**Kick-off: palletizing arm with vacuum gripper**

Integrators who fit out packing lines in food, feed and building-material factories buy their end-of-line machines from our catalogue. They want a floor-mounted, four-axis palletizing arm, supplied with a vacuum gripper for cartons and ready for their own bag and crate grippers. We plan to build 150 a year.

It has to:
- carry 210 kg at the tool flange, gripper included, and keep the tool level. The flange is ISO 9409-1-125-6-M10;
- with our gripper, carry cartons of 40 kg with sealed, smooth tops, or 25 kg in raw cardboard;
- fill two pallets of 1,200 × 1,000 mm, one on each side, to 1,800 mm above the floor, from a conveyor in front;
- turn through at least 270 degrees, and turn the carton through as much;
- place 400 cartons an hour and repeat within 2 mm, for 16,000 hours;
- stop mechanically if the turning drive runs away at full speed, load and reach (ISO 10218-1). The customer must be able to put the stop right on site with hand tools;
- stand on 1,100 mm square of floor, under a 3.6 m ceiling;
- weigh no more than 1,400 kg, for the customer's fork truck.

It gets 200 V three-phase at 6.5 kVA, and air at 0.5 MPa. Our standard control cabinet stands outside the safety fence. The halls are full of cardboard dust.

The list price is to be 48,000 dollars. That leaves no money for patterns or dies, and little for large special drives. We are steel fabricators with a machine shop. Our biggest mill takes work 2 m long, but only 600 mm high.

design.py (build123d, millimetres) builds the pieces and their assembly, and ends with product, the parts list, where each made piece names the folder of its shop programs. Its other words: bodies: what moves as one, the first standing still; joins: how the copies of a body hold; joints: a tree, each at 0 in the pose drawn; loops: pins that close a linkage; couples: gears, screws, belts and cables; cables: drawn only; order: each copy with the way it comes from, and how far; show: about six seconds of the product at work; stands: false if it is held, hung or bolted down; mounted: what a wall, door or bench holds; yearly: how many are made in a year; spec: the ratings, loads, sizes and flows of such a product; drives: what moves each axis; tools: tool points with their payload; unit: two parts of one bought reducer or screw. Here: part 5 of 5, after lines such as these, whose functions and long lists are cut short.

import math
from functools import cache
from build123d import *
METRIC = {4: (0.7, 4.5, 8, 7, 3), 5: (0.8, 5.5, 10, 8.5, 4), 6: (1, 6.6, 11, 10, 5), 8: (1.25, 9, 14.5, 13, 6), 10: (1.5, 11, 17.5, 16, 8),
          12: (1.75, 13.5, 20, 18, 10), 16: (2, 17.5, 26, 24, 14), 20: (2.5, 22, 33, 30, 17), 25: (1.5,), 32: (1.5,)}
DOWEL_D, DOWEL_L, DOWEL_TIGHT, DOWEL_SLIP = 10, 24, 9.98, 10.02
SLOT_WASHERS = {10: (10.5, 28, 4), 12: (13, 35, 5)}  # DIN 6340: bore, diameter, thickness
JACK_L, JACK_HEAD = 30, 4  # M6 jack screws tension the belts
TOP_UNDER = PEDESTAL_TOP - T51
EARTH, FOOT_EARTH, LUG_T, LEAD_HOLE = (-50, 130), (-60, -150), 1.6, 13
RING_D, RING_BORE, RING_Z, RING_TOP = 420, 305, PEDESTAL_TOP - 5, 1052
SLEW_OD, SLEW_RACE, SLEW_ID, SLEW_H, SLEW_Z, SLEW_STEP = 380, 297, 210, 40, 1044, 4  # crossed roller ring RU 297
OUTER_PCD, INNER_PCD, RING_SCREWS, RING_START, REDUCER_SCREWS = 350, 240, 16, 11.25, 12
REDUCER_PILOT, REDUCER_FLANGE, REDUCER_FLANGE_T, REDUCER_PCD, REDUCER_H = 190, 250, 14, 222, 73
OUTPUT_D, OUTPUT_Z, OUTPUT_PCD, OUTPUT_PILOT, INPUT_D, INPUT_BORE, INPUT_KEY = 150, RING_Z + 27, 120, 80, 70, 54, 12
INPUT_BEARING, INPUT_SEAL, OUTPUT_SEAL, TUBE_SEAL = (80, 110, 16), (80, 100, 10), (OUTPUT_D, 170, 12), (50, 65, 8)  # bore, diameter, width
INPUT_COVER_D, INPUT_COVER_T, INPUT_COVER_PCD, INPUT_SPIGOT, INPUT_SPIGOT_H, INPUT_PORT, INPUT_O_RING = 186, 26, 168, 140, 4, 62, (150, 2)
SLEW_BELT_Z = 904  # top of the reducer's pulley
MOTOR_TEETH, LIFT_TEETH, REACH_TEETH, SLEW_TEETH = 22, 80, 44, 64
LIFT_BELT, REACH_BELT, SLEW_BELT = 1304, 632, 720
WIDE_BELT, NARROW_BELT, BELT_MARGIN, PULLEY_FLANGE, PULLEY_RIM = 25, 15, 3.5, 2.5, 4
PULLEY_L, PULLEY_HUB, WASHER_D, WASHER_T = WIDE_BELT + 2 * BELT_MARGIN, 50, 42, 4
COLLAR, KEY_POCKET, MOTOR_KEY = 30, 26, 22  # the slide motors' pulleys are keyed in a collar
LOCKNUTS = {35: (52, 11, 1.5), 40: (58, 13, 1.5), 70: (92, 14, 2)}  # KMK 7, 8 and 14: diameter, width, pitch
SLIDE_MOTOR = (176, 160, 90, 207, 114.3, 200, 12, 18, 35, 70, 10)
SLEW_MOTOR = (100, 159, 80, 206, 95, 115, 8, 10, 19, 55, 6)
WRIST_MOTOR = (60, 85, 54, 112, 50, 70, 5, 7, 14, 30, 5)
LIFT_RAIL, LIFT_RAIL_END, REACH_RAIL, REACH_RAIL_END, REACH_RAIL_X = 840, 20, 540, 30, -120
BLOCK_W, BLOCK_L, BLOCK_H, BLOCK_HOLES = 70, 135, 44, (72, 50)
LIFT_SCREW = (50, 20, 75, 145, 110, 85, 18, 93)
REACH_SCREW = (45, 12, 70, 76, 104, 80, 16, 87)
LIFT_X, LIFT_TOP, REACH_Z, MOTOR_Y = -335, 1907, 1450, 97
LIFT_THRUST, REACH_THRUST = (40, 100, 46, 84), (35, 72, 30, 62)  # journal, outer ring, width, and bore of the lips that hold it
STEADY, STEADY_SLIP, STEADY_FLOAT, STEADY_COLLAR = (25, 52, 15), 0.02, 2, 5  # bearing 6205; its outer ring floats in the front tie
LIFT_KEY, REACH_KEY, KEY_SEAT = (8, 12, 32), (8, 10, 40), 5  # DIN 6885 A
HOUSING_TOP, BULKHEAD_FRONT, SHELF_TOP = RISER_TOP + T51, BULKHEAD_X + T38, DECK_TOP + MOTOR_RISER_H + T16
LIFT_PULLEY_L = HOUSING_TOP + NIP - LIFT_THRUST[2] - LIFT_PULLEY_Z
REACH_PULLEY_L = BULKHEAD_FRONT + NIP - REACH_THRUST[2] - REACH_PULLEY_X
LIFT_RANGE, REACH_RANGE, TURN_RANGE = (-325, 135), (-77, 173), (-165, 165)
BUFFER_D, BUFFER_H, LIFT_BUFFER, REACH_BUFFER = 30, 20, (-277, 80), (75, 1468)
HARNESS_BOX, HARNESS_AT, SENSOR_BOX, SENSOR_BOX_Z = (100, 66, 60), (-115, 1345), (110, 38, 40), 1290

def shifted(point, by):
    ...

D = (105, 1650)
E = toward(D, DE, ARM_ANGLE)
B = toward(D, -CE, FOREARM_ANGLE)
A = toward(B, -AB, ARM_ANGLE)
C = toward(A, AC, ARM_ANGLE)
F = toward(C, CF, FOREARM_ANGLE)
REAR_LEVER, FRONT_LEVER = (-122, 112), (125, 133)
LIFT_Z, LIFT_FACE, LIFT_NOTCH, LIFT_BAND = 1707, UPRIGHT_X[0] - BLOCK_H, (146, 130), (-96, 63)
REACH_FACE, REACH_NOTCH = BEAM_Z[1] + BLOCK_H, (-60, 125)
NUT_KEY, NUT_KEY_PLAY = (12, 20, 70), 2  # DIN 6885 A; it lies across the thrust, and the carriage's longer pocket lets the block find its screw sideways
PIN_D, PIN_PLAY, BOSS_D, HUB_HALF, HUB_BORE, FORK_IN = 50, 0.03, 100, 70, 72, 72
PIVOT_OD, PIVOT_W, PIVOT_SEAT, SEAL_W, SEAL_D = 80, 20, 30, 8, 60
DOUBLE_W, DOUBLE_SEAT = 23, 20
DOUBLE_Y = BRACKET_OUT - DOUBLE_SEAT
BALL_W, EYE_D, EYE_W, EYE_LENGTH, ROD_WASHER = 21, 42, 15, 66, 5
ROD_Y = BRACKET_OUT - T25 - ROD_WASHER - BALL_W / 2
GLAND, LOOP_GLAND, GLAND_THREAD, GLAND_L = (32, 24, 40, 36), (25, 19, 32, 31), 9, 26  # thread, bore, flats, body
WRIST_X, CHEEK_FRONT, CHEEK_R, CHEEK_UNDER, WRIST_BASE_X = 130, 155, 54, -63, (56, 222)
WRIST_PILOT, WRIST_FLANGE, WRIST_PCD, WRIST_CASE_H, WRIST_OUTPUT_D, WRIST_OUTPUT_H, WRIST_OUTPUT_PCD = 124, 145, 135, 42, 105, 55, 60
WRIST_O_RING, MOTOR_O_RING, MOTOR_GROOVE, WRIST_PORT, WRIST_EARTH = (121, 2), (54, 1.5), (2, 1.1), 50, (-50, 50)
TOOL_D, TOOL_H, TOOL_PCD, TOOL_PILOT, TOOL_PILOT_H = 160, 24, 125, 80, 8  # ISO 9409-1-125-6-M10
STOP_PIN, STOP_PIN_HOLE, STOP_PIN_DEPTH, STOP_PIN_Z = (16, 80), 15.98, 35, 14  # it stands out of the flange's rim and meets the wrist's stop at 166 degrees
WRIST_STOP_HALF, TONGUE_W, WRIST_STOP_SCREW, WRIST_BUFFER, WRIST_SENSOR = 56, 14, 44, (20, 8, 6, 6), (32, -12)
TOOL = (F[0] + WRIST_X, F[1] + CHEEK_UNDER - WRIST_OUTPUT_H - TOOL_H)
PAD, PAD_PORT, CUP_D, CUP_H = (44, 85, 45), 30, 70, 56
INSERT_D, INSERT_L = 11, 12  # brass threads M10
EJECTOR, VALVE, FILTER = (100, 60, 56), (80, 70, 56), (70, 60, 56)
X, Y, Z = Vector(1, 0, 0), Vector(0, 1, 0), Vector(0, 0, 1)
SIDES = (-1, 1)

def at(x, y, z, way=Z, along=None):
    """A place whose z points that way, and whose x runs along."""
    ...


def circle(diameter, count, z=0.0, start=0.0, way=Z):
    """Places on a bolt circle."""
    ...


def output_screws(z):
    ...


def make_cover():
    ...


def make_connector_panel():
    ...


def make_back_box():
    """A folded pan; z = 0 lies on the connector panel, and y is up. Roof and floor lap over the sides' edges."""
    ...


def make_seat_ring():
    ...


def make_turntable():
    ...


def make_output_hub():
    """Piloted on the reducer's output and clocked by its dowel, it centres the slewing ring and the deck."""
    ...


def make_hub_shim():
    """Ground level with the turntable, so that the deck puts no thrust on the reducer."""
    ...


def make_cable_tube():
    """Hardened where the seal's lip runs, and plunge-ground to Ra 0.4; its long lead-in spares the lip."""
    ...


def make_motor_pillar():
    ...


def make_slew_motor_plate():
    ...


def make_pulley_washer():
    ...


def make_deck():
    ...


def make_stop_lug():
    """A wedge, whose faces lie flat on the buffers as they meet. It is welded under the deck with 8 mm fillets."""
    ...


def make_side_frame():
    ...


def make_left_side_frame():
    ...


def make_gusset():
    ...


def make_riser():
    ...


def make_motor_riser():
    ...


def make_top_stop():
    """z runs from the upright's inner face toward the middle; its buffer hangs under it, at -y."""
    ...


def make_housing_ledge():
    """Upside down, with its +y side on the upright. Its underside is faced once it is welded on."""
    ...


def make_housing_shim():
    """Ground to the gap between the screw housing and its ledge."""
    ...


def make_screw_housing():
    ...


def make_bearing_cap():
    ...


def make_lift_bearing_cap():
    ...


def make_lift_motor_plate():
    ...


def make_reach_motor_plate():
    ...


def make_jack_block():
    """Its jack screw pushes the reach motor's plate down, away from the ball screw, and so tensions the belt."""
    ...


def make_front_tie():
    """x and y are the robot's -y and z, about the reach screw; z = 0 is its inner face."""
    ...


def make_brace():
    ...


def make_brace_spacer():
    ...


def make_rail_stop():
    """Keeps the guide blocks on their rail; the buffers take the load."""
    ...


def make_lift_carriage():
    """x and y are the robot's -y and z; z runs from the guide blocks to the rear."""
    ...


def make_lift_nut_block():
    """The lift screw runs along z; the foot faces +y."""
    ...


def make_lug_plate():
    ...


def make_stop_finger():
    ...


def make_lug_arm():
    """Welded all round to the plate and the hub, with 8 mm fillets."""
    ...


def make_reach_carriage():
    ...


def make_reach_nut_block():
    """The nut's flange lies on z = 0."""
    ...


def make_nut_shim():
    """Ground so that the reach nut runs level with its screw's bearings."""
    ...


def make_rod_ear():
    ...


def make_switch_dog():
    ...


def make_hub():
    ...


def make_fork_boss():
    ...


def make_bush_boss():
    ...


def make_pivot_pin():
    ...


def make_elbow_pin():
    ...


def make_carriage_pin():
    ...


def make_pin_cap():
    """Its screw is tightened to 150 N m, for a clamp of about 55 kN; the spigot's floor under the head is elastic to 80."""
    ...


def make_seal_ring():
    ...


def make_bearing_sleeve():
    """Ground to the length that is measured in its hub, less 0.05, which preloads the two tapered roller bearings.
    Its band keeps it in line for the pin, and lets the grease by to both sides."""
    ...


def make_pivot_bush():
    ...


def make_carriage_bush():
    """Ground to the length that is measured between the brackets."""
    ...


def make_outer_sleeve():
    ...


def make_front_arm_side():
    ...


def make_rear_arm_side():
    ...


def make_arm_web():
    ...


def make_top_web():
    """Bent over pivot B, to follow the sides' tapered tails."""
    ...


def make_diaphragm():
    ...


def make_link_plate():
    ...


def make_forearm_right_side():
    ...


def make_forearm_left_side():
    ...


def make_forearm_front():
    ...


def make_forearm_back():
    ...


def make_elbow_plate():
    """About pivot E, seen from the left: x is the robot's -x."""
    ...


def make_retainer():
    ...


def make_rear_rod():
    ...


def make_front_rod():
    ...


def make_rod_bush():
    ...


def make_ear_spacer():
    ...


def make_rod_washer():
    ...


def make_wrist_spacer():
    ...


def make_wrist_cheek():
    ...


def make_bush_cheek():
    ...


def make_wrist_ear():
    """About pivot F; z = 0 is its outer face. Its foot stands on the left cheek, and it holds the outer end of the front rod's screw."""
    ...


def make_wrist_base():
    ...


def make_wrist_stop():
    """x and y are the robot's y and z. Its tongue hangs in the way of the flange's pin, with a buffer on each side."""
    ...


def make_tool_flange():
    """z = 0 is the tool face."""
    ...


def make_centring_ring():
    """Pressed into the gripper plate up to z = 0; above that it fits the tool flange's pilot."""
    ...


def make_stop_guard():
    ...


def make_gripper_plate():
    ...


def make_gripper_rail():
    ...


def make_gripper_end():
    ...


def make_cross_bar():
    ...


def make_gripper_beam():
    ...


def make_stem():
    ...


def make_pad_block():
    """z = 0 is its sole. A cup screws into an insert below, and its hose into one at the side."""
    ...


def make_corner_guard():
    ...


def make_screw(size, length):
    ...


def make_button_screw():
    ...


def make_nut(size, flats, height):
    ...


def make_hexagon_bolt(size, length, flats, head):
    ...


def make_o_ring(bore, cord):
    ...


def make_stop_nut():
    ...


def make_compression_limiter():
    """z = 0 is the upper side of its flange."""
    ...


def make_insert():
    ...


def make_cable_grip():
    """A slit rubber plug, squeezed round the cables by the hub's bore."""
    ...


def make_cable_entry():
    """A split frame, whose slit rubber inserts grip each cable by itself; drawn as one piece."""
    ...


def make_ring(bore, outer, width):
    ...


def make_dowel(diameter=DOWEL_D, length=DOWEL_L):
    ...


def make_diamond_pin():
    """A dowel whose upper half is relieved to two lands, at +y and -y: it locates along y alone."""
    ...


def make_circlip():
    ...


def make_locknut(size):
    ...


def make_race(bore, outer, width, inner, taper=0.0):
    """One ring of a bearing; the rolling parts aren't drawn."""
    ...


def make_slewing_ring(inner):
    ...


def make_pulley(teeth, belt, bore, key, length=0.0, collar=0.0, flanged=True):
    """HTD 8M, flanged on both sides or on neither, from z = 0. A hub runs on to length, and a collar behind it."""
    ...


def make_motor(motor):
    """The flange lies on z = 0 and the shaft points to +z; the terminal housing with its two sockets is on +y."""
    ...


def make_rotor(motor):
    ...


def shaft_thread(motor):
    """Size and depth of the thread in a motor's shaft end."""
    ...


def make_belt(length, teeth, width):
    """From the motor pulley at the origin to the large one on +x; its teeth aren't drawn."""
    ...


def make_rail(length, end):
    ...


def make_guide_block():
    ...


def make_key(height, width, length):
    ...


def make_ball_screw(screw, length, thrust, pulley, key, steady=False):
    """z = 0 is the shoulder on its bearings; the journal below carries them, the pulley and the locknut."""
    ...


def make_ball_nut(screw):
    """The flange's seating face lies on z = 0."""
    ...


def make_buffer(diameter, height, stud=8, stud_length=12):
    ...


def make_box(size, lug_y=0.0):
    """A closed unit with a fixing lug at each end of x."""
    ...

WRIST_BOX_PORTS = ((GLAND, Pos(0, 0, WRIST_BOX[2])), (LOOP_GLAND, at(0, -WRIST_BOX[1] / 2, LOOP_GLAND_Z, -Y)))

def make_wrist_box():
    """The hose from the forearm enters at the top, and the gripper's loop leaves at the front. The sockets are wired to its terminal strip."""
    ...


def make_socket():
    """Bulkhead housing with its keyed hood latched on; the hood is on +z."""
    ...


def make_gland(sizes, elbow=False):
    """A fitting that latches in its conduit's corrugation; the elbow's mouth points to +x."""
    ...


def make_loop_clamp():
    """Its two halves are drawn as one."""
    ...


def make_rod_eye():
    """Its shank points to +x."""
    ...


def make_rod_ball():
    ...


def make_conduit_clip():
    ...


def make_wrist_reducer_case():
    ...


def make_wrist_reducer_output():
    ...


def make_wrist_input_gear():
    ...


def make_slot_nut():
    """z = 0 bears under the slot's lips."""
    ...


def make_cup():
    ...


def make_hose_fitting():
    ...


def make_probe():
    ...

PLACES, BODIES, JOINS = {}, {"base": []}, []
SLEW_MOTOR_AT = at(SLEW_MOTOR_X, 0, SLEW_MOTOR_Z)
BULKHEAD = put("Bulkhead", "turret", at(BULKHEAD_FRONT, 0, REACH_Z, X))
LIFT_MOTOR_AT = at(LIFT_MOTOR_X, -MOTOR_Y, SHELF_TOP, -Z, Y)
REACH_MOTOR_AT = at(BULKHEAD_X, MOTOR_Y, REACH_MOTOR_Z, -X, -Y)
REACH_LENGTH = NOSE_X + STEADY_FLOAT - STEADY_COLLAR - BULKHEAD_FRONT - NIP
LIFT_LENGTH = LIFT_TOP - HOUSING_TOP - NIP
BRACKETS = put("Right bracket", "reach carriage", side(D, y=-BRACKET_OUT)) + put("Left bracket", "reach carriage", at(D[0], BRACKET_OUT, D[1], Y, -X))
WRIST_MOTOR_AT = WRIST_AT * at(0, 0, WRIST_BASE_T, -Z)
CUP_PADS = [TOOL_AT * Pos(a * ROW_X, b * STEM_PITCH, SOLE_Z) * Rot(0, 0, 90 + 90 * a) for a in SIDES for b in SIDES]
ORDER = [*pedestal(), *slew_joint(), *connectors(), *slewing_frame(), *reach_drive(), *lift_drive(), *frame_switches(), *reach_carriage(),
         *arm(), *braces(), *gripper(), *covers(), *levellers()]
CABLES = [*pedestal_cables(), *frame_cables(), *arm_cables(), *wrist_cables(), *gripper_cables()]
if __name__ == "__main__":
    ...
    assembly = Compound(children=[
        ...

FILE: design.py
        PLACES["Slew pulley"][0] * make_pulley(SLEW_TEETH, WIDE_BELT, INPUT_D, INPUT_KEY, flanged=False),  # Slew pulley-1
        PLACES["Locknut M70"][0] * make_locknut(INPUT_D),  # Locknut M70-1
        PLACES["Slew belt"][0] * make_belt(SLEW_BELT, SLEW_TEETH, WIDE_BELT),  # Slew belt-1
        PLACES["Slew motor"][0] * make_motor(SLEW_MOTOR),  # Slew motor-1
        PLACES["Slew motor shaft"][0] * make_rotor(SLEW_MOTOR),  # Slew motor shaft-1
        PLACES["Slew motor pulley"][0] * make_pulley(MOTOR_TEETH, WIDE_BELT, SLEW_MOTOR[8], SLEW_MOTOR[10]),  # Slew motor pulley-1
        *[place * make_pulley_washer() for place in PLACES["Pulley washer"]],  # Pulley washer
        PLACES["Slew motor plate"][0] * make_slew_motor_plate(),  # Slew motor plate-1
        *[place * make_motor_pillar() for place in PLACES["Motor pillar"]],  # Motor pillar
        *[place * make_hexagon_bolt(6, JACK_L, 10, JACK_HEAD) for place in PLACES["Jack screw"]],  # Jack screw
        *[place * make_nut(6, 10, 5.2) for place in PLACES["Nut M6"]],  # Nut M6
        *[place * make_ring(*SLOT_WASHERS[10]) for place in PLACES["Slot washer M10"]],  # Slot washer M10
        *[place * make_ring(*SLOT_WASHERS[12]) for place in PLACES["Slot washer M12"]],  # Slot washer M12
        PLACES["Seat ring"][0] * make_seat_ring(),  # Seat ring-1
        *[place * make_screw(8, 50) for place in PLACES["Rim screw"]],  # Rim screw
        PLACES["Slewing ring outer"][0] * make_slewing_ring(inner=False),  # Slewing ring outer-1
        PLACES["Slewing ring inner"][0] * make_slewing_ring(inner=True),  # Slewing ring inner-1
        PLACES["Output hub"][0] * make_output_hub(),  # Output hub-1
        PLACES["Hub shim"][0] * make_hub_shim(),  # Hub shim-1
        PLACES["Cable tube"][0] * make_cable_tube(),  # Cable tube-1
        PLACES["Cable grip"][0] * make_cable_grip(),  # Cable grip-1
        *[place * make_switch_dog() for place in PLACES["Switch dog"]],  # Switch dog
        PLACES["Turntable"][0] * make_turntable(),  # Turntable-1
        PLACES["Connector panel"][0] * make_connector_panel(),  # Connector panel-1
        PLACES["Back box"][0] * make_back_box(),  # Back box-1
        PLACES["Cable entry"][0] * make_cable_entry(),  # Cable entry-1
        *[place * make_nut(5, 8, 4.7) for place in PLACES["Nut M5"]],  # Nut M5
        *[place * make_ring(6.4, 12, LUG_T) for place in PLACES["Earth lug"]],  # Earth lug
        *[place * make_socket() for place in PLACES["Connector"]],  # Connector
        PLACES["Deck"][0] * make_deck(),  # Deck-1
        PLACES["Stop lug"][0] * make_stop_lug(),  # Stop lug-1
        PLACES["Side frame"][0] * make_side_frame(),  # Side frame-1
        PLACES["Left side frame"][0] * make_left_side_frame(),  # Left side frame-1
        *[place * make_screw(10, 45) for place in PLACES["Frame screw"]],  # Frame screw
        *[place * make_gusset() for place in PLACES["Gusset"]],  # Gusset
        *[place * make_riser() for place in PLACES["Riser"]],  # Riser
        *[place * make_motor_riser() for place in PLACES["Motor riser"]],  # Motor riser
        *[place * make_top_stop() for place in PLACES["Top stop"]],  # Top stop
        *[place * make_housing_ledge() for place in PLACES["Housing ledge"]],  # Housing ledge
        *[place * make_housing_shim() for place in PLACES["Housing shim"]],  # Housing shim
        *[place * make_rail(LIFT_RAIL, LIFT_RAIL_END) for place in PLACES["Lift rail"]],  # Lift rail
        *[place * make_guide_block() for place in PLACES["Guide block"]],  # Guide block
        *[place * make_rail(REACH_RAIL, REACH_RAIL_END) for place in PLACES["Reach rail"]],  # Reach rail
        *[place * make_rail_stop() for place in PLACES["Rail stop"]],  # Rail stop
        PLACES["Reach motor plate"][0] * make_reach_motor_plate(),  # Reach motor plate-1
        PLACES["Jack block"][0] * make_jack_block(),  # Jack block-1
        *[place * make_motor(SLIDE_MOTOR) for place in PLACES["Slide motor"]],  # Slide motor
        *[place * make_rotor(SLIDE_MOTOR) for place in PLACES["Slide motor shaft"]],  # Slide motor shaft
        PLACES["Motor pulley"][0] * make_pulley(MOTOR_TEETH, WIDE_BELT, SLIDE_MOTOR[8], SLIDE_MOTOR[10], collar=COLLAR),  # Motor pulley-1
        PLACES["Reach motor pulley"][0] * make_pulley(MOTOR_TEETH, NARROW_BELT, SLIDE_MOTOR[8], SLIDE_MOTOR[10], PULLEY_L, COLLAR),  # Reach motor pulley-1
        *[place * make_buffer(BUFFER_D, 2 * BUFFER_H) for place in PLACES["Long buffer"]],  # Long buffer
        PLACES["Reach screw"][0] * make_ball_screw(REACH_SCREW, REACH_LENGTH, REACH_THRUST, REACH_PULLEY_L, REACH_KEY, steady=True),  # Reach screw-1
        PLACES["Reach nut"][0] * make_ball_nut(REACH_SCREW),  # Reach nut-1
        PLACES["Reach nut block"][0] * make_reach_nut_block(),  # Reach nut block-1
        PLACES["Nut shim"][0] * make_nut_shim(),  # Nut shim-1
        PLACES["Nut key"][0] * make_key(*NUT_KEY),  # Nut key-1
        PLACES["Bearing cap"][0] * make_bearing_cap(),  # Bearing cap-1
        *[place * make_race(*REACH_THRUST[:2], REACH_THRUST[2] / 2, inner=True) for place in PLACES["Screw bearing inner ring"]],  # Screw bearing inner ring
        *[place * make_race(*REACH_THRUST[:2], REACH_THRUST[2] / 2, inner=False) for place in PLACES["Screw bearing outer ring"]],  # Screw bearing outer ring
        PLACES["Key"][0] * make_key(*REACH_KEY),  # Key-1
        PLACES["Reach belt"][0] * make_belt(REACH_BELT, REACH_TEETH, NARROW_BELT),  # Reach belt-1
        PLACES["Reach pulley"][0] * make_pulley(REACH_TEETH, NARROW_BELT, REACH_THRUST[0], REACH_KEY[1], REACH_PULLEY_L, flanged=False),  # Reach pulley-1
        PLACES["Locknut M35"][0] * make_locknut(REACH_THRUST[0]),  # Locknut M35-1
        PLACES["Front tie"][0] * make_front_tie(),  # Front tie-1
        PLACES["Steady bearing inner ring"][0] * make_race(*STEADY, inner=True),  # Steady bearing inner ring-1
        PLACES["Steady bearing outer ring"][0] * make_race(*STEADY, inner=False),  # Steady bearing outer ring-1
        PLACES["Circlip"][0] * make_circlip(),  # Circlip-1
        PLACES["Screw housing"][0] * make_screw_housing(),  # Screw housing-1
        PLACES["Lift screw"][0] * make_ball_screw(LIFT_SCREW, LIFT_LENGTH, LIFT_THRUST, LIFT_PULLEY_L, LIFT_KEY),  # Lift screw-1
        PLACES["Lift nut"][0] * make_ball_nut(LIFT_SCREW),  # Lift nut-1
        PLACES["Lift nut block"][0] * make_lift_nut_block(),  # Lift nut block-1
        PLACES["Lift bearing cap"][0] * make_lift_bearing_cap(),  # Lift bearing cap-1
        PLACES["Lift bearing inner ring"][0] * make_race(*LIFT_THRUST[:3], inner=True),  # Lift bearing inner ring-1
        PLACES["Lift bearing outer ring"][0] * make_race(*LIFT_THRUST[:3], inner=False),  # Lift bearing outer ring-1
        PLACES["Lift key"][0] * make_key(*LIFT_KEY),  # Lift key-1
        PLACES["Lift pulley"][0] * make_pulley(LIFT_TEETH, WIDE_BELT, LIFT_THRUST[0], LIFT_KEY[1], LIFT_PULLEY_L),  # Lift pulley-1
        PLACES["Locknut M40"][0] * make_locknut(LIFT_THRUST[0]),  # Locknut M40-1
        PLACES["Lift motor plate"][0] * make_lift_motor_plate(),  # Lift motor plate-1
        PLACES["Lift belt"][0] * make_belt(LIFT_BELT, LIFT_TEETH, WIDE_BELT),  # Lift belt-1
        PLACES["Harness box"][0] * make_box(HARNESS_BOX),  # Harness box-1
        PLACES["Sensor box"][0] * make_box(SENSOR_BOX),  # Sensor box-1
        PLACES["Reach carriage"][0] * make_reach_carriage(),  # Reach carriage-1
        *[place * make_dowel() for place in PLACES["Dowel"]],  # Dowel
        *[place * make_diamond_pin() for place in PLACES["Diamond pin"]],  # Diamond pin
        *[place * make_front_arm_side() for place in PLACES["Front arm side"]],  # Front arm side
        *[place * make_arm_web() for place in PLACES["Arm web"]],  # Arm web
        *[place * make_diaphragm() for place in PLACES["Diaphragm"]],  # Diaphragm
        *[place * make_fork_boss() for place in PLACES["Fork boss"]],  # Fork boss
        *[place * make_bush_boss() for place in PLACES["Bush boss"]],  # Bush boss
        *[place * make_hub() for place in PLACES["Hub"]],  # Hub
        *[place * make_link_plate() for place in PLACES["Link plate"]],  # Link plate
        *[place * make_bearing_sleeve() for place in PLACES["Bearing sleeve"]],  # Bearing sleeve
        *[place * make_ring(SEAL_D, PIVOT_OD, SEAL_W) for place in PLACES["Shaft seal"]],  # Shaft seal
        *[place * make_race(PIN_D, PIVOT_OD, PIVOT_W, inner=True, taper=3) for place in PLACES["Pivot bearing inner ring"]],  # Pivot bearing inner ring
        *[place * make_race(PIN_D, PIVOT_OD, PIVOT_W, inner=False, taper=3) for place in PLACES["Pivot bearing outer ring"]],  # Pivot bearing outer ring
        *[place * make_seal_ring() for place in PLACES["Seal ring"]],  # Seal ring
        *[place * make_pivot_bush() for place in PLACES["Pivot bush"]],  # Pivot bush
        PLACES["Carriage bush"][0] * make_carriage_bush(),  # Carriage bush-1
        *[place * make_outer_sleeve() for place in PLACES["Outer sleeve"]],  # Outer sleeve
        *[place * make_race(PIN_D, PIVOT_OD, DOUBLE_W, inner=True) for place in PLACES["Double bearing inner ring"]],  # Double bearing inner ring
        *[place * make_race(PIN_D, PIVOT_OD, DOUBLE_W, inner=False) for place in PLACES["Double bearing outer ring"]],  # Double bearing outer ring
        PLACES["Carriage pin"][0] * make_carriage_pin(),  # Carriage pin-1
        *[place * make_pin_cap() for place in PLACES["Pin cap"]],  # Pin cap
        PLACES["Lug plate"][0] * make_lug_plate(),  # Lug plate-1
        *[place * make_lug_arm() for place in PLACES["Lug arm"]],  # Lug arm
        PLACES["Lift carriage"][0] * make_lift_carriage(),  # Lift carriage-1
        *[place * make_rear_arm_side() for place in PLACES["Rear arm side"]],  # Rear arm side
        PLACES["Top web"][0] * make_top_web(),  # Top web-1
        *[place * make_pivot_pin() for place in PLACES["Pivot pin"]],  # Pivot pin
        *[place * make_stop_finger() for place in PLACES["Stop finger"]],  # Stop finger
        PLACES["Forearm left side"][0] * make_forearm_left_side(),  # Forearm left side-1
        PLACES["Forearm right side"][0] * make_forearm_right_side(),  # Forearm right side-1
        PLACES["Forearm front"][0] * make_forearm_front(),  # Forearm front-1
        PLACES["Forearm back"][0] * make_forearm_back(),  # Forearm back-1
        PLACES["Conduit elbow"][0] * make_gland(GLAND, elbow=True),  # Conduit elbow-1
        *[place * make_gland(GLAND) for place in PLACES["Hose gland"]],  # Hose gland
        PLACES["Loop gland"][0] * make_gland(LOOP_GLAND),  # Loop gland-1
        PLACES["Elbow pin"][0] * make_elbow_pin(),  # Elbow pin-1
        PLACES["Wrist base"][0] * make_wrist_base(),  # Wrist base-1
        PLACES["Wrist cheek"][0] * make_wrist_cheek(),  # Wrist cheek-1
        PLACES["Bush cheek"][0] * make_bush_cheek(),  # Bush cheek-1
        PLACES["Wrist input gear"][0] * make_wrist_input_gear(),  # Wrist input gear-1
        PLACES["Wrist reducer case"][0] * make_wrist_reducer_case(),  # Wrist reducer case-1
        PLACES["Wrist reducer output"][0] * make_wrist_reducer_output(),  # Wrist reducer output-1
        PLACES["Wrist motor"][0] * make_motor(WRIST_MOTOR),  # Wrist motor-1
        PLACES["Wrist motor shaft"][0] * make_rotor(WRIST_MOTOR),  # Wrist motor shaft-1
        PLACES["Tool flange"][0] * make_tool_flange(),  # Tool flange-1
        PLACES["Stop pin"][0] * make_dowel(*STOP_PIN),  # Stop pin-1
        PLACES["Wrist stop"][0] * make_wrist_stop(),  # Wrist stop-1
        *[place * make_buffer(*WRIST_BUFFER) for place in PLACES["Wrist buffer"]],  # Wrist buffer
        PLACES["Wrist O-ring"][0] * make_o_ring(*WRIST_O_RING),  # Wrist O-ring-1
        PLACES["Motor O-ring"][0] * make_o_ring(*MOTOR_O_RING),  # Motor O-ring-1
        PLACES["Wrist box"][0] * make_wrist_box(),  # Wrist box-1
        PLACES["Elbow plate"][0] * make_elbow_plate(),  # Elbow plate-1
        PLACES["Retainer"][0] * make_retainer(),  # Retainer-1
        PLACES["Wrist spacer"][0] * make_wrist_spacer(),  # Wrist spacer-1
        PLACES["Wrist ear"][0] * make_wrist_ear(),  # Wrist ear-1
        *[place * make_rod_washer() for place in PLACES["Rod washer"]],  # Rod washer
        PLACES["Rear rod"][0] * make_rear_rod(),  # Rear rod-1
        *[place * make_rod_bush() for place in PLACES["Rod bush"]],  # Rod bush
        *[place * make_conduit_clip() for place in PLACES["Conduit clip"]],  # Conduit clip
        *[place * make_nut(16, 24, 8) for place in PLACES["Nut M16"]],  # Nut M16
        *[place * make_rod_eye() for place in PLACES["Rod eye"]],  # Rod eye
        *[place * make_rod_ball() for place in PLACES["Rod ball"]],  # Rod ball
        PLACES["Hexagon bolt"][0] * make_hexagon_bolt(16, 90, 24, 10),  # Hexagon bolt-1
        PLACES["Ear spacer"][0] * make_ear_spacer(),  # Ear spacer-1
        PLACES["Rod ear"][0] * make_rod_ear(),  # Rod ear-1
        PLACES["Front rod"][0] * make_front_rod(),  # Front rod-1
        *[place * make_stop_nut() for place in PLACES["Stop nut"]],  # Stop nut
        *[place * make_brace() for place in PLACES["Brace"]],  # Brace
        *[place * make_brace_spacer() for place in PLACES["Brace spacer"]],  # Brace spacer
        *[place * make_gripper_beam() for place in PLACES["Gripper beam"]],  # Gripper beam
        *[place * make_stem() for place in PLACES["Stem"]],  # Stem
        *[place * make_pad_block() for place in PLACES["Pad block"]],  # Pad block
        *[place * make_insert() for place in PLACES["Insert"]],  # Insert
        *[place * make_compression_limiter() for place in PLACES["Compression limiter"]],  # Compression limiter
        *[place * make_cup() for place in PLACES["Suction cup"]],  # Suction cup
        *[place * make_hose_fitting() for place in PLACES["Hose fitting"]],  # Hose fitting
        *[place * make_gripper_rail() for place in PLACES["Gripper rail"]],  # Gripper rail
        *[place * make_gripper_end() for place in PLACES["Gripper end"]],  # Gripper end
        PLACES["Corner guard"][0] * make_corner_guard(),  # Corner guard-1
        *[place * make_cross_bar() for place in PLACES["Cross bar"]],  # Cross bar
        *[place * make_slot_nut() for place in PLACES["Slot nut"]],  # Slot nut
        PLACES["Gripper plate"][0] * make_gripper_plate(),  # Gripper plate-1
        PLACES["Centring ring"][0] * make_centring_ring(),  # Centring ring-1
        PLACES["Stop guard"][0] * make_stop_guard(),  # Stop guard-1
        PLACES["Loop clamp"][0] * make_loop_clamp(),  # Loop clamp-1
        *[place * make_ring(8.4, 16, 1.6) for place in PLACES["Washer M8"]],  # Washer M8
        PLACES["Ejector"][0] * make_box(EJECTOR),  # Ejector-1
        PLACES["Valve"][0] * make_box(VALVE),  # Valve-1
        PLACES["Filter"][0] * make_box(FILTER),  # Filter-1
        *[place * make_probe() for place in PLACES["Probe"]],  # Probe
        *[place * make_cover() for place in PLACES["Cover"]],  # Cover
        *[place * make_button_screw() for place in PLACES["Button screw"]],  # Button screw
        *[place * make_screw(4, 10) for place in PLACES["Screw M4x10"]],  # Screw M4x10
        *[place * make_screw(4, 25) for place in PLACES["Screw M4x25"]],  # Screw M4x25
        *[place * make_screw(5, 12) for place in PLACES["Screw M5x12"]],  # Screw M5x12
        *[place * make_screw(5, 16) for place in PLACES["Screw M5x16"]],  # Screw M5x16
        *[place * make_screw(5, 20) for place in PLACES["Screw M5x20"]],  # Screw M5x20
        *[place * make_screw(5, 25) for place in PLACES["Screw M5x25"]],  # Screw M5x25
        *[place * make_screw(6, 8) for place in PLACES["Screw M6x8"]],  # Screw M6x8
        *[place * make_screw(6, 16) for place in PLACES["Screw M6x16"]],  # Screw M6x16
        *[place * make_screw(6, 20) for place in PLACES["Screw M6x20"]],  # Screw M6x20
        *[place * make_screw(6, 30) for place in PLACES["Screw M6x30"]],  # Screw M6x30
        *[place * make_screw(6, 50) for place in PLACES["Screw M6x50"]],  # Screw M6x50
        *[place * make_screw(8, 12) for place in PLACES["Screw M8x12"]],  # Screw M8x12
        *[place * make_screw(8, 20) for place in PLACES["Screw M8x20"]],  # Screw M8x20
        *[place * make_screw(8, 25) for place in PLACES["Screw M8x25"]],  # Screw M8x25
        *[place * make_screw(8, 30) for place in PLACES["Screw M8x30"]],  # Screw M8x30
        *[place * make_screw(8, 40) for place in PLACES["Screw M8x40"]],  # Screw M8x40
        *[place * make_screw(8, 50) for place in PLACES["Screw M8x50"]],  # Screw M8x50
        *[place * make_screw(8, 55) for place in PLACES["Screw M8x55"]],  # Screw M8x55
        *[place * make_screw(8, 70) for place in PLACES["Screw M8x70"]],  # Screw M8x70
        *[place * make_screw(8, 80) for place in PLACES["Screw M8x80"]],  # Screw M8x80
        *[place * make_screw(10, 30) for place in PLACES["Screw M10x30"]],  # Screw M10x30
        *[place * make_screw(10, 35) for place in PLACES["Screw M10x35"]],  # Screw M10x35
        *[place * make_screw(10, 140) for place in PLACES["Screw M10x140"]],  # Screw M10x140
        *[place * make_screw(12, 25) for place in PLACES["Screw M12x25"]],  # Screw M12x25
        *[place * make_screw(12, 30) for place in PLACES["Screw M12x30"]],  # Screw M12x30
        *[place * make_screw(12, 35) for place in PLACES["Screw M12x35"]],  # Screw M12x35
        *[place * make_screw(12, 40) for place in PLACES["Screw M12x40"]],  # Screw M12x40
        *[place * make_screw(12, 70) for place in PLACES["Screw M12x70"]],  # Screw M12x70
        *[place * make_screw(12, 80) for place in PLACES["Screw M12x80"]],  # Screw M12x80
        *[place * make_screw(12, 100) for place in PLACES["Screw M12x100"]],  # Screw M12x100
        *[place * make_screw(12, 110) for place in PLACES["Screw M12x110"]],  # Screw M12x110
        PLACES["Screw M16x25"][0] * make_screw(16, 25),  # Screw M16x25-1
        *[place * make_screw(16, 45) for place in PLACES["Screw M16x45"]],  # Screw M16x45
        *[place * make_screw(16, 50) for place in PLACES["Screw M16x50"]],  # Screw M16x50
        *[place * make_screw(16, 65) for place in PLACES["Screw M16x65"]],  # Screw M16x65
        *[place * make_screw(16, 75) for place in PLACES["Screw M16x75"]],  # Screw M16x75
        *[place * make_screw(20, 40) for place in PLACES["Screw M20x40"]],  # Screw M20x40
    ])


def threads(size, places, depth, male=False, pitch=None):
    """From each place, down its z."""
    return [{"male": male, "d": size, "pitch": pitch or METRIC[size][0], "from": list(p.position), "to": list((p * Pos(0, 0, -depth)).position)} for p in places]


def bought(name, grams, finish="steel", material="steel", **more):
    return {"bought": name, "grams": grams, "finish": finish, "material": material, **more}


def motor_parts(piece, name, grams, motor):
    size, depth = shaft_thread(motor)
    return {piece: bought(name, round(0.75 * grams), "black paint"), f"{piece} shaft": bought(name, round(0.25 * grams), threads=threads(size, [Pos(0, 0, motor[9])], depth))}


def bearing_parts(piece, name, grams):
    return {f"{piece} {ring} ring": bought(name, grams // 2) for ring in ("inner", "outer")}


def locknut_part(size, name, grams):
    _, width, pitch = LOCKNUTS[size]
    return {f"Locknut M{size}": bought(f"locknut with locking screw {name}, M{size} x {pitch}", grams, threads=threads(size, [Pos(0, 0, width)], width, pitch=pitch))}


def locknut_thread(size, face):
    """It starts 2 under the pulley's face."""
    _, width, pitch = LOCKNUTS[size]
    return threads(size, [Pos(0, 0, face + 2)], width + 4, True, pitch)


def pulley_part(teeth, belt, bore, grams, kind="flanged"):
    return bought(f"{kind} timing pulley HTD {teeth}-8M-{belt}, bore {bore} with keyway", grams, BLACK)


def gland_part(name, sizes, grams, finish):
    return bought(f"{name}, M{sizes[0]} x 1.5", grams, finish, "PA6", threads=threads(sizes[0], [Location()], GLAND_THREAD, True))


def seal_part(sizes, grams):
    return bought("radial shaft seal {:g} x {:g} x {:g}".format(*sizes), grams, "black rubber", "rubber NBR")


WHITE, BLACK = "#e4e2df paint", "blackened steel"
S235, S355, C45, CRMO = "mild steel S235", "structural steel S355", "steel C45", "alloy steel 42CrMo4"

MADE = (
    (S235, WHITE, "Foot plate, Post, Post plug, Rear tie, Cover tie, Mullion, Top plate, Rear bracket, Switch block, Sensor block, Seat ring, Turntable, Deck, "
                  "Side frame, Left side frame, Gusset, Riser, Motor riser, Top stop, Housing ledge, Stop finger, Bulkhead, Screw housing, Bearing cap, Lift bearing cap, "
                  "Lift motor plate, Reach motor plate, Slew motor plate, Front tie, Brace, Brace spacer, "
                  "Lift carriage, Lift nut block, Reach carriage, Reach nut block, Rear rod, Front rod, Rod bush, Corner guard"),
    (S235, "dark grey paint", "Connector panel"),
    (S235, BLACK, "Rail stop, Motor pillar, Jack block, Post shim, Hub shim, Housing shim, Nut shim"),
    ("steel DC01", WHITE, "Cover"),
    ("steel DC01", "dark grey paint", "Back box"),
    (S355, WHITE, "Slew stop, Stop lug, Lug plate, Lug arm, Right bracket, Left bracket, Rod ear, Hub, Fork boss, Bush boss, Front arm side, Rear arm side, Arm web, Top web, Diaphragm, Link plate, "
                  "Forearm right side, Forearm left side, Forearm front, Forearm back, Elbow plate, Wrist cheek, Bush cheek, Wrist ear, Wrist base, Wrist stop"),
    (C45, WHITE, "Pin cap, Retainer, Tool flange"),
    (C45, BLACK, "Output hub, Cable tube, Input cover, Pulley washer, Switch dog, Seal ring, Bearing sleeve, Pivot bush, Carriage bush, "
                 "Outer sleeve, Ear spacer, Wrist spacer, Rod washer, Centring ring"),
    (CRMO, BLACK, "Pivot pin, Elbow pin, Carriage pin"),
    ("aluminium 6061-T6", "aluminium", "Gripper plate, Stop guard"),
    ("aluminium 6063-T6", "aluminium", "Gripper rail, Gripper end, Cross bar, Gripper beam, Stem"),
    ("acetal (POM)", "#dcd2bc plastic", "Pad block"),
)
SLEW_REDUCER, WRIST_REDUCER = "cycloidal reducer 69:1, hollow component set", "cycloidal reducer 81:1 with output bearings, size 20E"
SLEWING_RING, GUIDE, ROD_END = "sealed crossed roller bearing RU 297, 210 x 380 x 40", "caged-ball linear guide, size 35", "spherical rod end bearing M16"
LIFT_SET, REACH_SET = "ball screw 50 x 20 with flanged nut", "ball screw 45 x 12 with flanged nut"
SERVO = "oil seal, thermal protector and 20-bit multi-turn absolute encoder"
BOUGHT = {
    # Cap screws are class 12.9, and all go in with medium threadlocker.
    **{piece: {"bought": f"ISO4762 {piece.split()[1]}", "finish": BLACK} for piece in PLACES if piece.startswith("Screw M")},
    "Button screw": {"bought": "ISO7380 M6x10"}, "Nut M16": {"bought": "ISO4035 M16"},
    "Hexagon bolt": {"bought": "ISO4017 M16x90", "finish": BLACK}, "Stop nut": {"bought": "ISO7040 M16"}, "Insert": {"bought": f"INSERT M10x{INSERT_L}"},
    "Washer M8": {"bought": "ISO7089 M8"}, "Dowel": {"bought": f"ISO2338 {DOWEL_D}x{DOWEL_L}"},
    "Rim screw": {"bought": "ISO4762 M8x50", "finish": WHITE}, "Frame screw": {"bought": "ISO4762 M10x45", "finish": WHITE},
    "Jack screw": {"bought": f"ISO4017 M6x{JACK_L}", "finish": BLACK}, "Nut M6": {"bought": "ISO4032 M6"}, "Nut M5": {"bought": "ISO4032 M5"},
    **{f"Slot washer M{size}": bought(f"hardened clamping washer DIN 6340 M{size}", grams, BLACK) for size, grams in ((10, 17), (12, 33))},
    **{f"{name} O-ring": {"bought": "ORING {}x{}".format(*sizes)} for name, sizes in (("Cover", INPUT_O_RING), ("Wrist", WRIST_O_RING), ("Motor", MOTOR_O_RING))},
    "Grease nipple": bought("grease nipple DIN 71412 A M6", 3, "zinc steel", threads=threads(6, [Location()], 5.5, True)),
    "Stop pin": bought("hardened dowel pin ISO 8734 16 x 80", 125),
    "Diamond pin": bought(f"diamond locating pin {DOWEL_D} m6 x {DOWEL_L}, hardened and ground", 12),
    "Circlip": bought("circlip DIN 471 25 x 1.2", 2, BLACK, "spring steel", flexible=True),
    "Nut key": bought("parallel key DIN 6885 A 20 x 12 x 70", 124),
    "Key": bought("parallel key DIN 6885 A 10 x 8 x 40", 24), "Lift key": bought("parallel key DIN 6885 A 12 x 8 x 32", 22),
    **locknut_part(35, "KMK 7", 80), **locknut_part(40, "KMK 8", 110), **locknut_part(70, "KMK 14", 280),
    **motor_parts("Slew motor", f"servo motor 200 V 2 kW 3000 rpm 6.4 N m with brake, {SERVO}", 6800, SLEW_MOTOR),
    **motor_parts("Slide motor", f"servo motor 200 V 4 kW 2000 rpm 19.1 N m with brake, {SERVO}", 18700, SLIDE_MOTOR),
    **motor_parts("Wrist motor", f"servo motor 200 V 400 W 3000 rpm 1.3 N m with {SERVO}", 1200, WRIST_MOTOR),
    "Slew motor pulley": pulley_part(MOTOR_TEETH, WIDE_BELT, SLEW_MOTOR[8], 480), "Motor pulley": pulley_part(MOTOR_TEETH, WIDE_BELT, SLIDE_MOTOR[8], 530),
    "Slew pulley": pulley_part(SLEW_TEETH, WIDE_BELT, INPUT_D, 3900, "plain"), "Lift pulley": pulley_part(LIFT_TEETH, WIDE_BELT, LIFT_THRUST[0], 7700),
    "Reach pulley": pulley_part(REACH_TEETH, NARROW_BELT, REACH_THRUST[0], 1700, "plain"), "Reach motor pulley": pulley_part(MOTOR_TEETH, NARROW_BELT, SLIDE_MOTOR[8], 510),
    "Slew reducer case": bought(SLEW_REDUCER, 12000, threads=threads(8, circle(INPUT_COVER_PCD, 6, -REDUCER_H, way=-Z), 18)),
    "Slew reducer output": bought(SLEW_REDUCER, 6500, threads=threads(12, output_screws(OUTPUT_Z - RING_Z), 26)),
    "Slew reducer input": bought(SLEW_REDUCER, 2400, threads=locknut_thread(INPUT_D, SLEW_BELT_Z - RING_Z - PULLEY_L)),
    "Slewing ring outer": bought(SLEWING_RING, 12000),
    "Slewing ring inner": bought(SLEWING_RING, 9300, threads=threads(12, circle(INNER_PCD, RING_SCREWS, SLEW_H, RING_START), SLEW_H)),
    "Wrist reducer case": bought(WRIST_REDUCER, 1700, BLACK),
    "Wrist reducer output": bought(WRIST_REDUCER, 2800, BLACK, threads=threads(8, circle(WRIST_OUTPUT_PCD, 8, -WRIST_OUTPUT_H, way=-Z), 22)),
    "Wrist input gear": bought(WRIST_REDUCER, 200),
    **{f"{axis} belt": bought(f"carbon-cord toothed belt HTD {length}-8M-{width}", round(length * width * 0.0058), "black rubber", "rubber CR")
       for axis, length, width in (("Slew", SLEW_BELT, WIDE_BELT), ("Lift", LIFT_BELT, WIDE_BELT), ("Reach", REACH_BELT, NARROW_BELT))},
    "Lift rail": bought(GUIDE, 5200), "Reach rail": bought(GUIDE, 3400),
    "Guide block": bought(GUIDE, 1700, "#6d6b72 paint", threads=threads(8, [Pos(a * BLOCK_HOLES[0] / 2, b * BLOCK_HOLES[1] / 2, BLOCK_H) for a in SIDES for b in SIDES], 13)),
    "Lift screw": bought(LIFT_SET, 9900, threads=locknut_thread(LIFT_THRUST[0], -LIFT_THRUST[2] - LIFT_PULLEY_L)), "Lift nut": bought(LIFT_SET, 3000),
    "Reach screw": bought(REACH_SET, 5200, threads=locknut_thread(REACH_THRUST[0], -REACH_THRUST[2] - REACH_PULLEY_L)), "Reach nut": bought(REACH_SET, 1900),
    **bearing_parts("Screw bearing", "sealed angular contact ball screw bearing 35 x 72 x 15", 290),
    **bearing_parts("Lift bearing", "sealed double-row axial angular contact ball screw bearing 40 x 100 x 46, heavy series", 1460),
    **bearing_parts("Input bearing", "ball bearing 61916, 80 x 110 x 16", 380),
    **bearing_parts("Steady bearing", "sealed ball bearing 25 x 52 x 15", 130),
    **bearing_parts("Pivot bearing", "tapered roller bearing 32010, 50 x 80 x 20", 370),
    **bearing_parts("Double bearing", "sealed double-row angular contact bearing 3010, 50 x 80 x 23", 360),
    "Shaft seal": seal_part((SEAL_D, PIVOT_OD, SEAL_W), 35), "Input seal": seal_part(INPUT_SEAL, 50), "Output seal": seal_part(OUTPUT_SEAL, 110), "Tube seal": seal_part(TUBE_SEAL, 15),
    "Rod eye": bought(ROD_END, 170, threads=threads(16, [at(EYE_LENGTH, 0, 0, X)], EYE_LENGTH - 26, True)), "Rod ball": bought(ROD_END, 50),
    "Buffer": bought("polyurethane buffer 30 x 20 with M8 stud", 25, "black rubber", "TPU", threads=threads(8, [Location()], 12, True)),
    "Long buffer": bought("polyurethane buffer 30 x 40 with M8 stud", 40, "black rubber", "TPU", threads=threads(8, [Location()], 12, True)),
    "Wrist buffer": bought("polyurethane buffer 20 x 8 with M6 stud", 6, "black rubber", "TPU", threads=threads(6, [Location()], WRIST_BUFFER[3], True)),
    "Block buffer": bought("polyurethane block buffer 90 x 28 x 22 on a base plate", 210, "black rubber", "TPU"),
    "Limit switch": bought("roller plunger limit switch 24 V, normally closed", 130, "#23252c plastic", "PBT-GF30"),
    "Home sensor": bought("photoelectric sensor 24 V", 25, "black plastic", "PBT-GF30"),
    "Connector": bought("modular heavy-duty connector 24B, keyed, 500 V, with 70 A power modules and hood", 600, "dark grey paint", "aluminium A380"),
    "Harness box": bought("junction box IP65 with conduit outlet", 300, "dark grey plastic", "PC"),
    "Sensor box": bought("sensor distribution box, 8 x M12 sockets, 24 V", 200, "light grey plastic", "PBT-GF30"),
    "Wrist box": bought("junction box IP65 with a terminal strip, keyed sockets, and threaded entries M32 and M25", 220, "light grey plastic", "PC",
                        threads=[thread for gland, port in WRIST_BOX_PORTS for thread in threads(gland[0], [port], GLAND_THREAD)]),
    "Grommet": bought("cable grommet 13 x 5", 2, "black rubber", "rubber NBR"),
    "Cable grip": bought("slit multi-cable grip 45 x 20", 25, "black rubber", "rubber NBR"),
    "Earth lug": bought("earth ring terminal M6", 1, "tin", "copper"),
    "Cable entry": bought("split cable entry frame 24B with strain-relief grommets for 13 cables", 140, "black plastic", "PA6"),
    "Conduit elbow": gland_part("elbow fitting for a 28 mm conduit", GLAND, 55, "black plastic"),
    "Hose gland": gland_part("gland for a 28 mm conduit", GLAND, 35, "light grey plastic"),
    "Loop gland": gland_part("swivel gland for a 21 mm conduit", LOOP_GLAND, 25, "black plastic"),
    "Loop clamp": bought("hose clamp DIN 3015 for 21 mm", 40, "black plastic", "PP"),
    "Conduit clip": bought("twin clip for a 25 mm tube and a 28 mm conduit", 30, "light grey plastic", "PA6"),
    "Slot nut": bought("slot nut M8 for slot 8", 10, threads=threads(8, [Location()], 6.3)),
    "Compression limiter": bought("flanged compression limiter M8 x 35", 12, "zinc steel"),
    "Suction cup": bought("suction cup 70 with M10 nipple", 70, "black rubber", "rubber NBR", threads=threads(10, [Pos(0, 0, 11)], 11, True)),
    "Hose fitting": bought("push-in fitting M10 for 8 mm hose, with a flow check valve that shuts off an open cup", 15, "stainless steel", "stainless steel 304", threads=threads(10, [Location()], 10, True)),
    "Ejector": bought("multistage vacuum ejector 0.5 MPa with check valves and vacuum switch", 800, "aluminium", "aluminium 6061-T6"),
    "Valve": bought("solenoid valve terminal 24 V 2 W, suction and blow-off, with three sensor sockets", 700, "#43282b paint", "aluminium A380"),
    "Filter": bought("vacuum filter manifold with a blow-off inlet and four outlets", 250, "aluminium", "aluminium A380"),
    "Probe": bought("photoelectric carton sensor M12 24 V with background suppression, range 400 mm, and an angled plug", 70, "stainless steel", "stainless steel 304", threads=threads(12, [Location()], 100, True)),
}


def hinge(name, parent, child, place, axis=Y, **more):
    point = place if len(place) == 3 else (place[0], 0, place[1])
    return {"name": name, "type": "hinge", "on": parent, "moves": child, "at": list(point), "axis": list(axis), **more}


def pin_joint(first, second, point, y=0.0):
    return {"between": [first, second], "at": [point[0], y, point[1]], "axis": list(Y)}


def drive(joint, motor, number, torque, rpm, gearing, efficiency, brake=True, lead=0.0):
    """Rated at the motor's rated torque, and three times that at the peak; a slide's screw has this lead."""
    rated = torque * gearing * efficiency * (2000 * math.pi / lead if lead else 1)
    return {"joint": joint, "by": [f"{motor}-{number}", f"{motor} shaft-{number}"], "rated": round(rated), "peak": round(3 * rated),
            "speed": round(rpm / 60 / gearing * (lead or 360)), "brake": brake}


SLEW_RATIO, WRIST_RATIO = 69, 81

product = {
    "name": "Four-axis palletizing robot, 210 kg, with vacuum gripper",
    "yearly": 150,
    "pieces": {**{piece: {"folder": piece.lower().replace(" ", "_"), "material": material, "finish": finish} for material, finish, names in MADE for piece in names.split(", ")}, **BOUGHT},
    "bodies": BODIES,
    "joins": JOINS,
    # The ranges are each slide's whole stroke. The links meet in the corners of their rectangle, so the controller keeps (lift, reach) within
    # (-325, -5), (-325, 70), (-260, 173), (110, 173), (135, 155), (135, -55), (90, -77), (-135, -77), (-240, -25). The absolute
    # encoders tell it both positions.
    "joints": [
        hinge("slew", "base", "turret", (0, 0, SLEW_Z + SLEW_H / 2), Z, range=list(TURN_RANGE)),
        {"name": "lift", "type": "slide", "on": "turret", "moves": "lift carriage", "at": [LIFT_FACE, 0, LIFT_Z], "axis": list(Z), "range": list(LIFT_RANGE)},
        {"name": "reach", "type": "slide", "on": "turret", "moves": "reach carriage", "at": [D[0], 0, REACH_FACE], "axis": list(X), "range": list(REACH_RANGE)},
        hinge("pivot A", "lift carriage", "rear arm", A),
        hinge("pivot D", "reach carriage", "front arm", D),
        hinge("link", "front arm", "link", D),
        hinge("pivot E", "front arm", "forearm", E),
        hinge("pivot F", "forearm", "wrist", F),
        hinge("elbow plate", "front arm", "elbow plate", (E[0], DOUBLE_Y + DOUBLE_W / 2, E[1])),
        hinge("rear rod", "reach carriage", "rear rod", (D[0] + REAR_LEVER[0], ROD_Y, D[1] + REAR_LEVER[1])),  # the rods hang in ball ends
        hinge("front rod", "elbow plate", "front rod", (E[0] + FRONT_LEVER[0], ROD_Y, E[1] + FRONT_LEVER[1])),
        hinge("wrist", "wrist", "gripper", (TOOL[0], 0, F[1] + CHEEK_UNDER - 18), Z, range=list(TURN_RANGE)),
        hinge("slew input", "base", "slew input", (0, 0, TOP_UNDER), Z),
        hinge("slew motor", "base", "slew motor", tuple(SLEW_MOTOR_AT.position), Z),
        hinge("lift screw", "turret", "lift screw", (LIFT_X, 0, HOUSING_TOP - LIFT_THRUST[2] / 2), Z),
        hinge("lift motor", "turret", "lift motor", tuple(LIFT_MOTOR_AT.position), Z),
        hinge("reach screw", "turret", "reach screw", (BULKHEAD_FRONT - REACH_THRUST[2] / 2, 0, REACH_Z), X),
        hinge("reach motor", "turret", "reach motor", tuple(REACH_MOTOR_AT.position), X),
        hinge("wrist motor", "wrist", "wrist motor", tuple(WRIST_MOTOR_AT.position), Z),
    ],
    "loops": [pin_joint("link", "rear arm", B), pin_joint("forearm", "rear arm", C),
              pin_joint("rear rod", "elbow plate", shifted(E, REAR_LEVER), ROD_Y), pin_joint("front rod", "wrist", shifted(F, FRONT_LEVER), ROD_Y)],
    "couples": [
        {"follows": "slew input", "drive": "slew", "ratio": -SLEW_RATIO, "between": ["Slew reducer input-1", "Slew reducer output-1"], "unit": True},
        {"follows": "slew motor", "drive": "slew input", "between": ["Slew motor pulley-1", "Slew pulley-1"], "belt": "Slew belt-1"},
        {"follows": "lift screw", "drive": "lift", "ratio": -360 / LIFT_SCREW[1], "between": ["Lift screw-1", "Lift nut-1"], "unit": True},
        {"follows": "lift motor", "drive": "lift screw", "between": ["Motor pulley-1", "Lift pulley-1"], "belt": "Lift belt-1"},
        {"follows": "reach screw", "drive": "reach", "ratio": -360 / REACH_SCREW[1], "between": ["Reach screw-1", "Reach nut-1"], "unit": True},
        {"follows": "reach motor", "drive": "reach screw", "between": ["Reach motor pulley-1", "Reach pulley-1"], "belt": "Reach belt-1"},
        {"follows": "wrist motor", "drive": "wrist", "ratio": WRIST_RATIO, "between": ["Wrist input gear-1", "Wrist reducer output-1"], "unit": True},
    ],
    "drives": [
        drive("slew", "Slew motor", 1, 6.4, 3000, SLEW_RATIO * SLEW_TEETH / MOTOR_TEETH, 0.8),
        drive("lift", "Slide motor", 2, 19.1, 2000, LIFT_TEETH / MOTOR_TEETH, 0.9, lead=LIFT_SCREW[1]),
        drive("reach", "Slide motor", 1, 19.1, 2000, REACH_TEETH / MOTOR_TEETH, 0.9, lead=REACH_SCREW[1]),
        drive("wrist", "Wrist motor", 1, 1.3, 3000, WRIST_RATIO, 0.8, brake=False),
    ],
    # 210 kg is the robot's rating at its flange, the gripper included. This carton gripper is rated 40 kg. Its four cups hold 1030 N on a tight face and about
    # 640 N on raw cardboard, and sideways only by friction (0.5). So the controller limits the tool's acceleration, stop ramps included, by the carton:
    # 3 m/s2 for 40 kg with a tight face or 25 kg of raw cardboard, the robot's full 10 m/s2 up to 14 kg. That leaves a factor of 1.5.
    "tools": [{"on": "Tool flange-1", "at": [TOOL[0], 0, TOOL[1]], "payload_kg": 210}],
    # The drives stand in the controller's cabinet, each behind its own fuses. The cabinet feeds the pedestal's three connectors:
    #   X1, 200 V three-phase from three servo drivers, and 24 V 3 A from their brake outputs. Slew: 2 kW, 11 A, 34 A peak, 2.5 mm2;
    #       lift and reach: 4 kW, 22 A, 66 A peak, 4 mm2 each; each cable has an earth core and a brake pair. Earth leads go on to the panel, the foot plate and the deck.
    #   X2, 5 V 0.3 A and the cabinet's 3.6 V battery for each of their encoders, to its driver's feedback input; 24 V 0.5 A for four home sensors and five limit switches.
    #       Those of the slew come straight to it, the others through the Sensor box, and three switches through the Harness box and its link cable.
    #   X3, the arm's harness: wrist motor (fourth driver, 400 W, 2.8 A, 8.5 A peak, 0.75 mm2) and encoder, an earth core for the motor, the wrist base and the forearm,
    #       24 V 1 A for the wrist's home sensor, the valves, the vacuum switch and the carton sensors, and air at 0.5 MPa.
    # Stop circuit: the cabinet's stop button, the fence's gate and the limit switches lie in series on a safety relay. The drivers first brake all four axes
    # into their resistors, on the ramp that the load allows and at most at peak torque (stop category 1); then the relay opens their contactor, the brakes fall in,
    # and each driver shorts its motor's windings, which also stops the wrist when the power fails. With 210 kg at full reach the slew stops from 90 deg/s
    # in 41 degrees, so the controller slows it down over that angle before each end of its range. If that fails, the limit switch opens ahead of the buffers,
    # and the slew stop takes the full speed and load by bending. Belts and screws run open, so the robot works behind a fence.
    "cables": CABLES,
    "order": ORDER,
    "show": [
        {"move": {"lift": 70, "reach": 30}, "seconds": 0.8},
        {"move": {"lift": -170, "reach": 0}, "seconds": 1.2},
        {"move": {"slew": -100, "reach": 100, "lift": -120, "wrist": 90}, "seconds": 2},
        {"move": {"lift": 80}, "seconds": 1},
        {"move": {"lift": -120, "reach": -40}, "seconds": 1},
        {"move": {"slew": 0, "reach": 0, "lift": 0, "wrist": 0}, "seconds": 2},
    ],
    "stands": False,
    "mounted": ["Foot plate-1"],
    "spec": {
        "grams": 1150000 + 35000,
        "volts": 200,
        "watts": 6500,
        "loads": [{"on": "Tool flange-1", "newtons": 2060, "way": [0, 0, -1]}],
        "mates": [["Tool flange-1", f"PCD {TOOL_PCD}"]],
        # Each cup's passage; it lies 0.8 bar under the atmosphere
        "flows": [{"of": "air", "bar": 0.8, "bore": 5, "in": list((pad * Pos(0, 0, -22)).position), "out": list((pad * Pos(PAD[0] / 2 + 15, 0, PAD_PORT)).position)} for pad in CUP_PADS],
    },
}
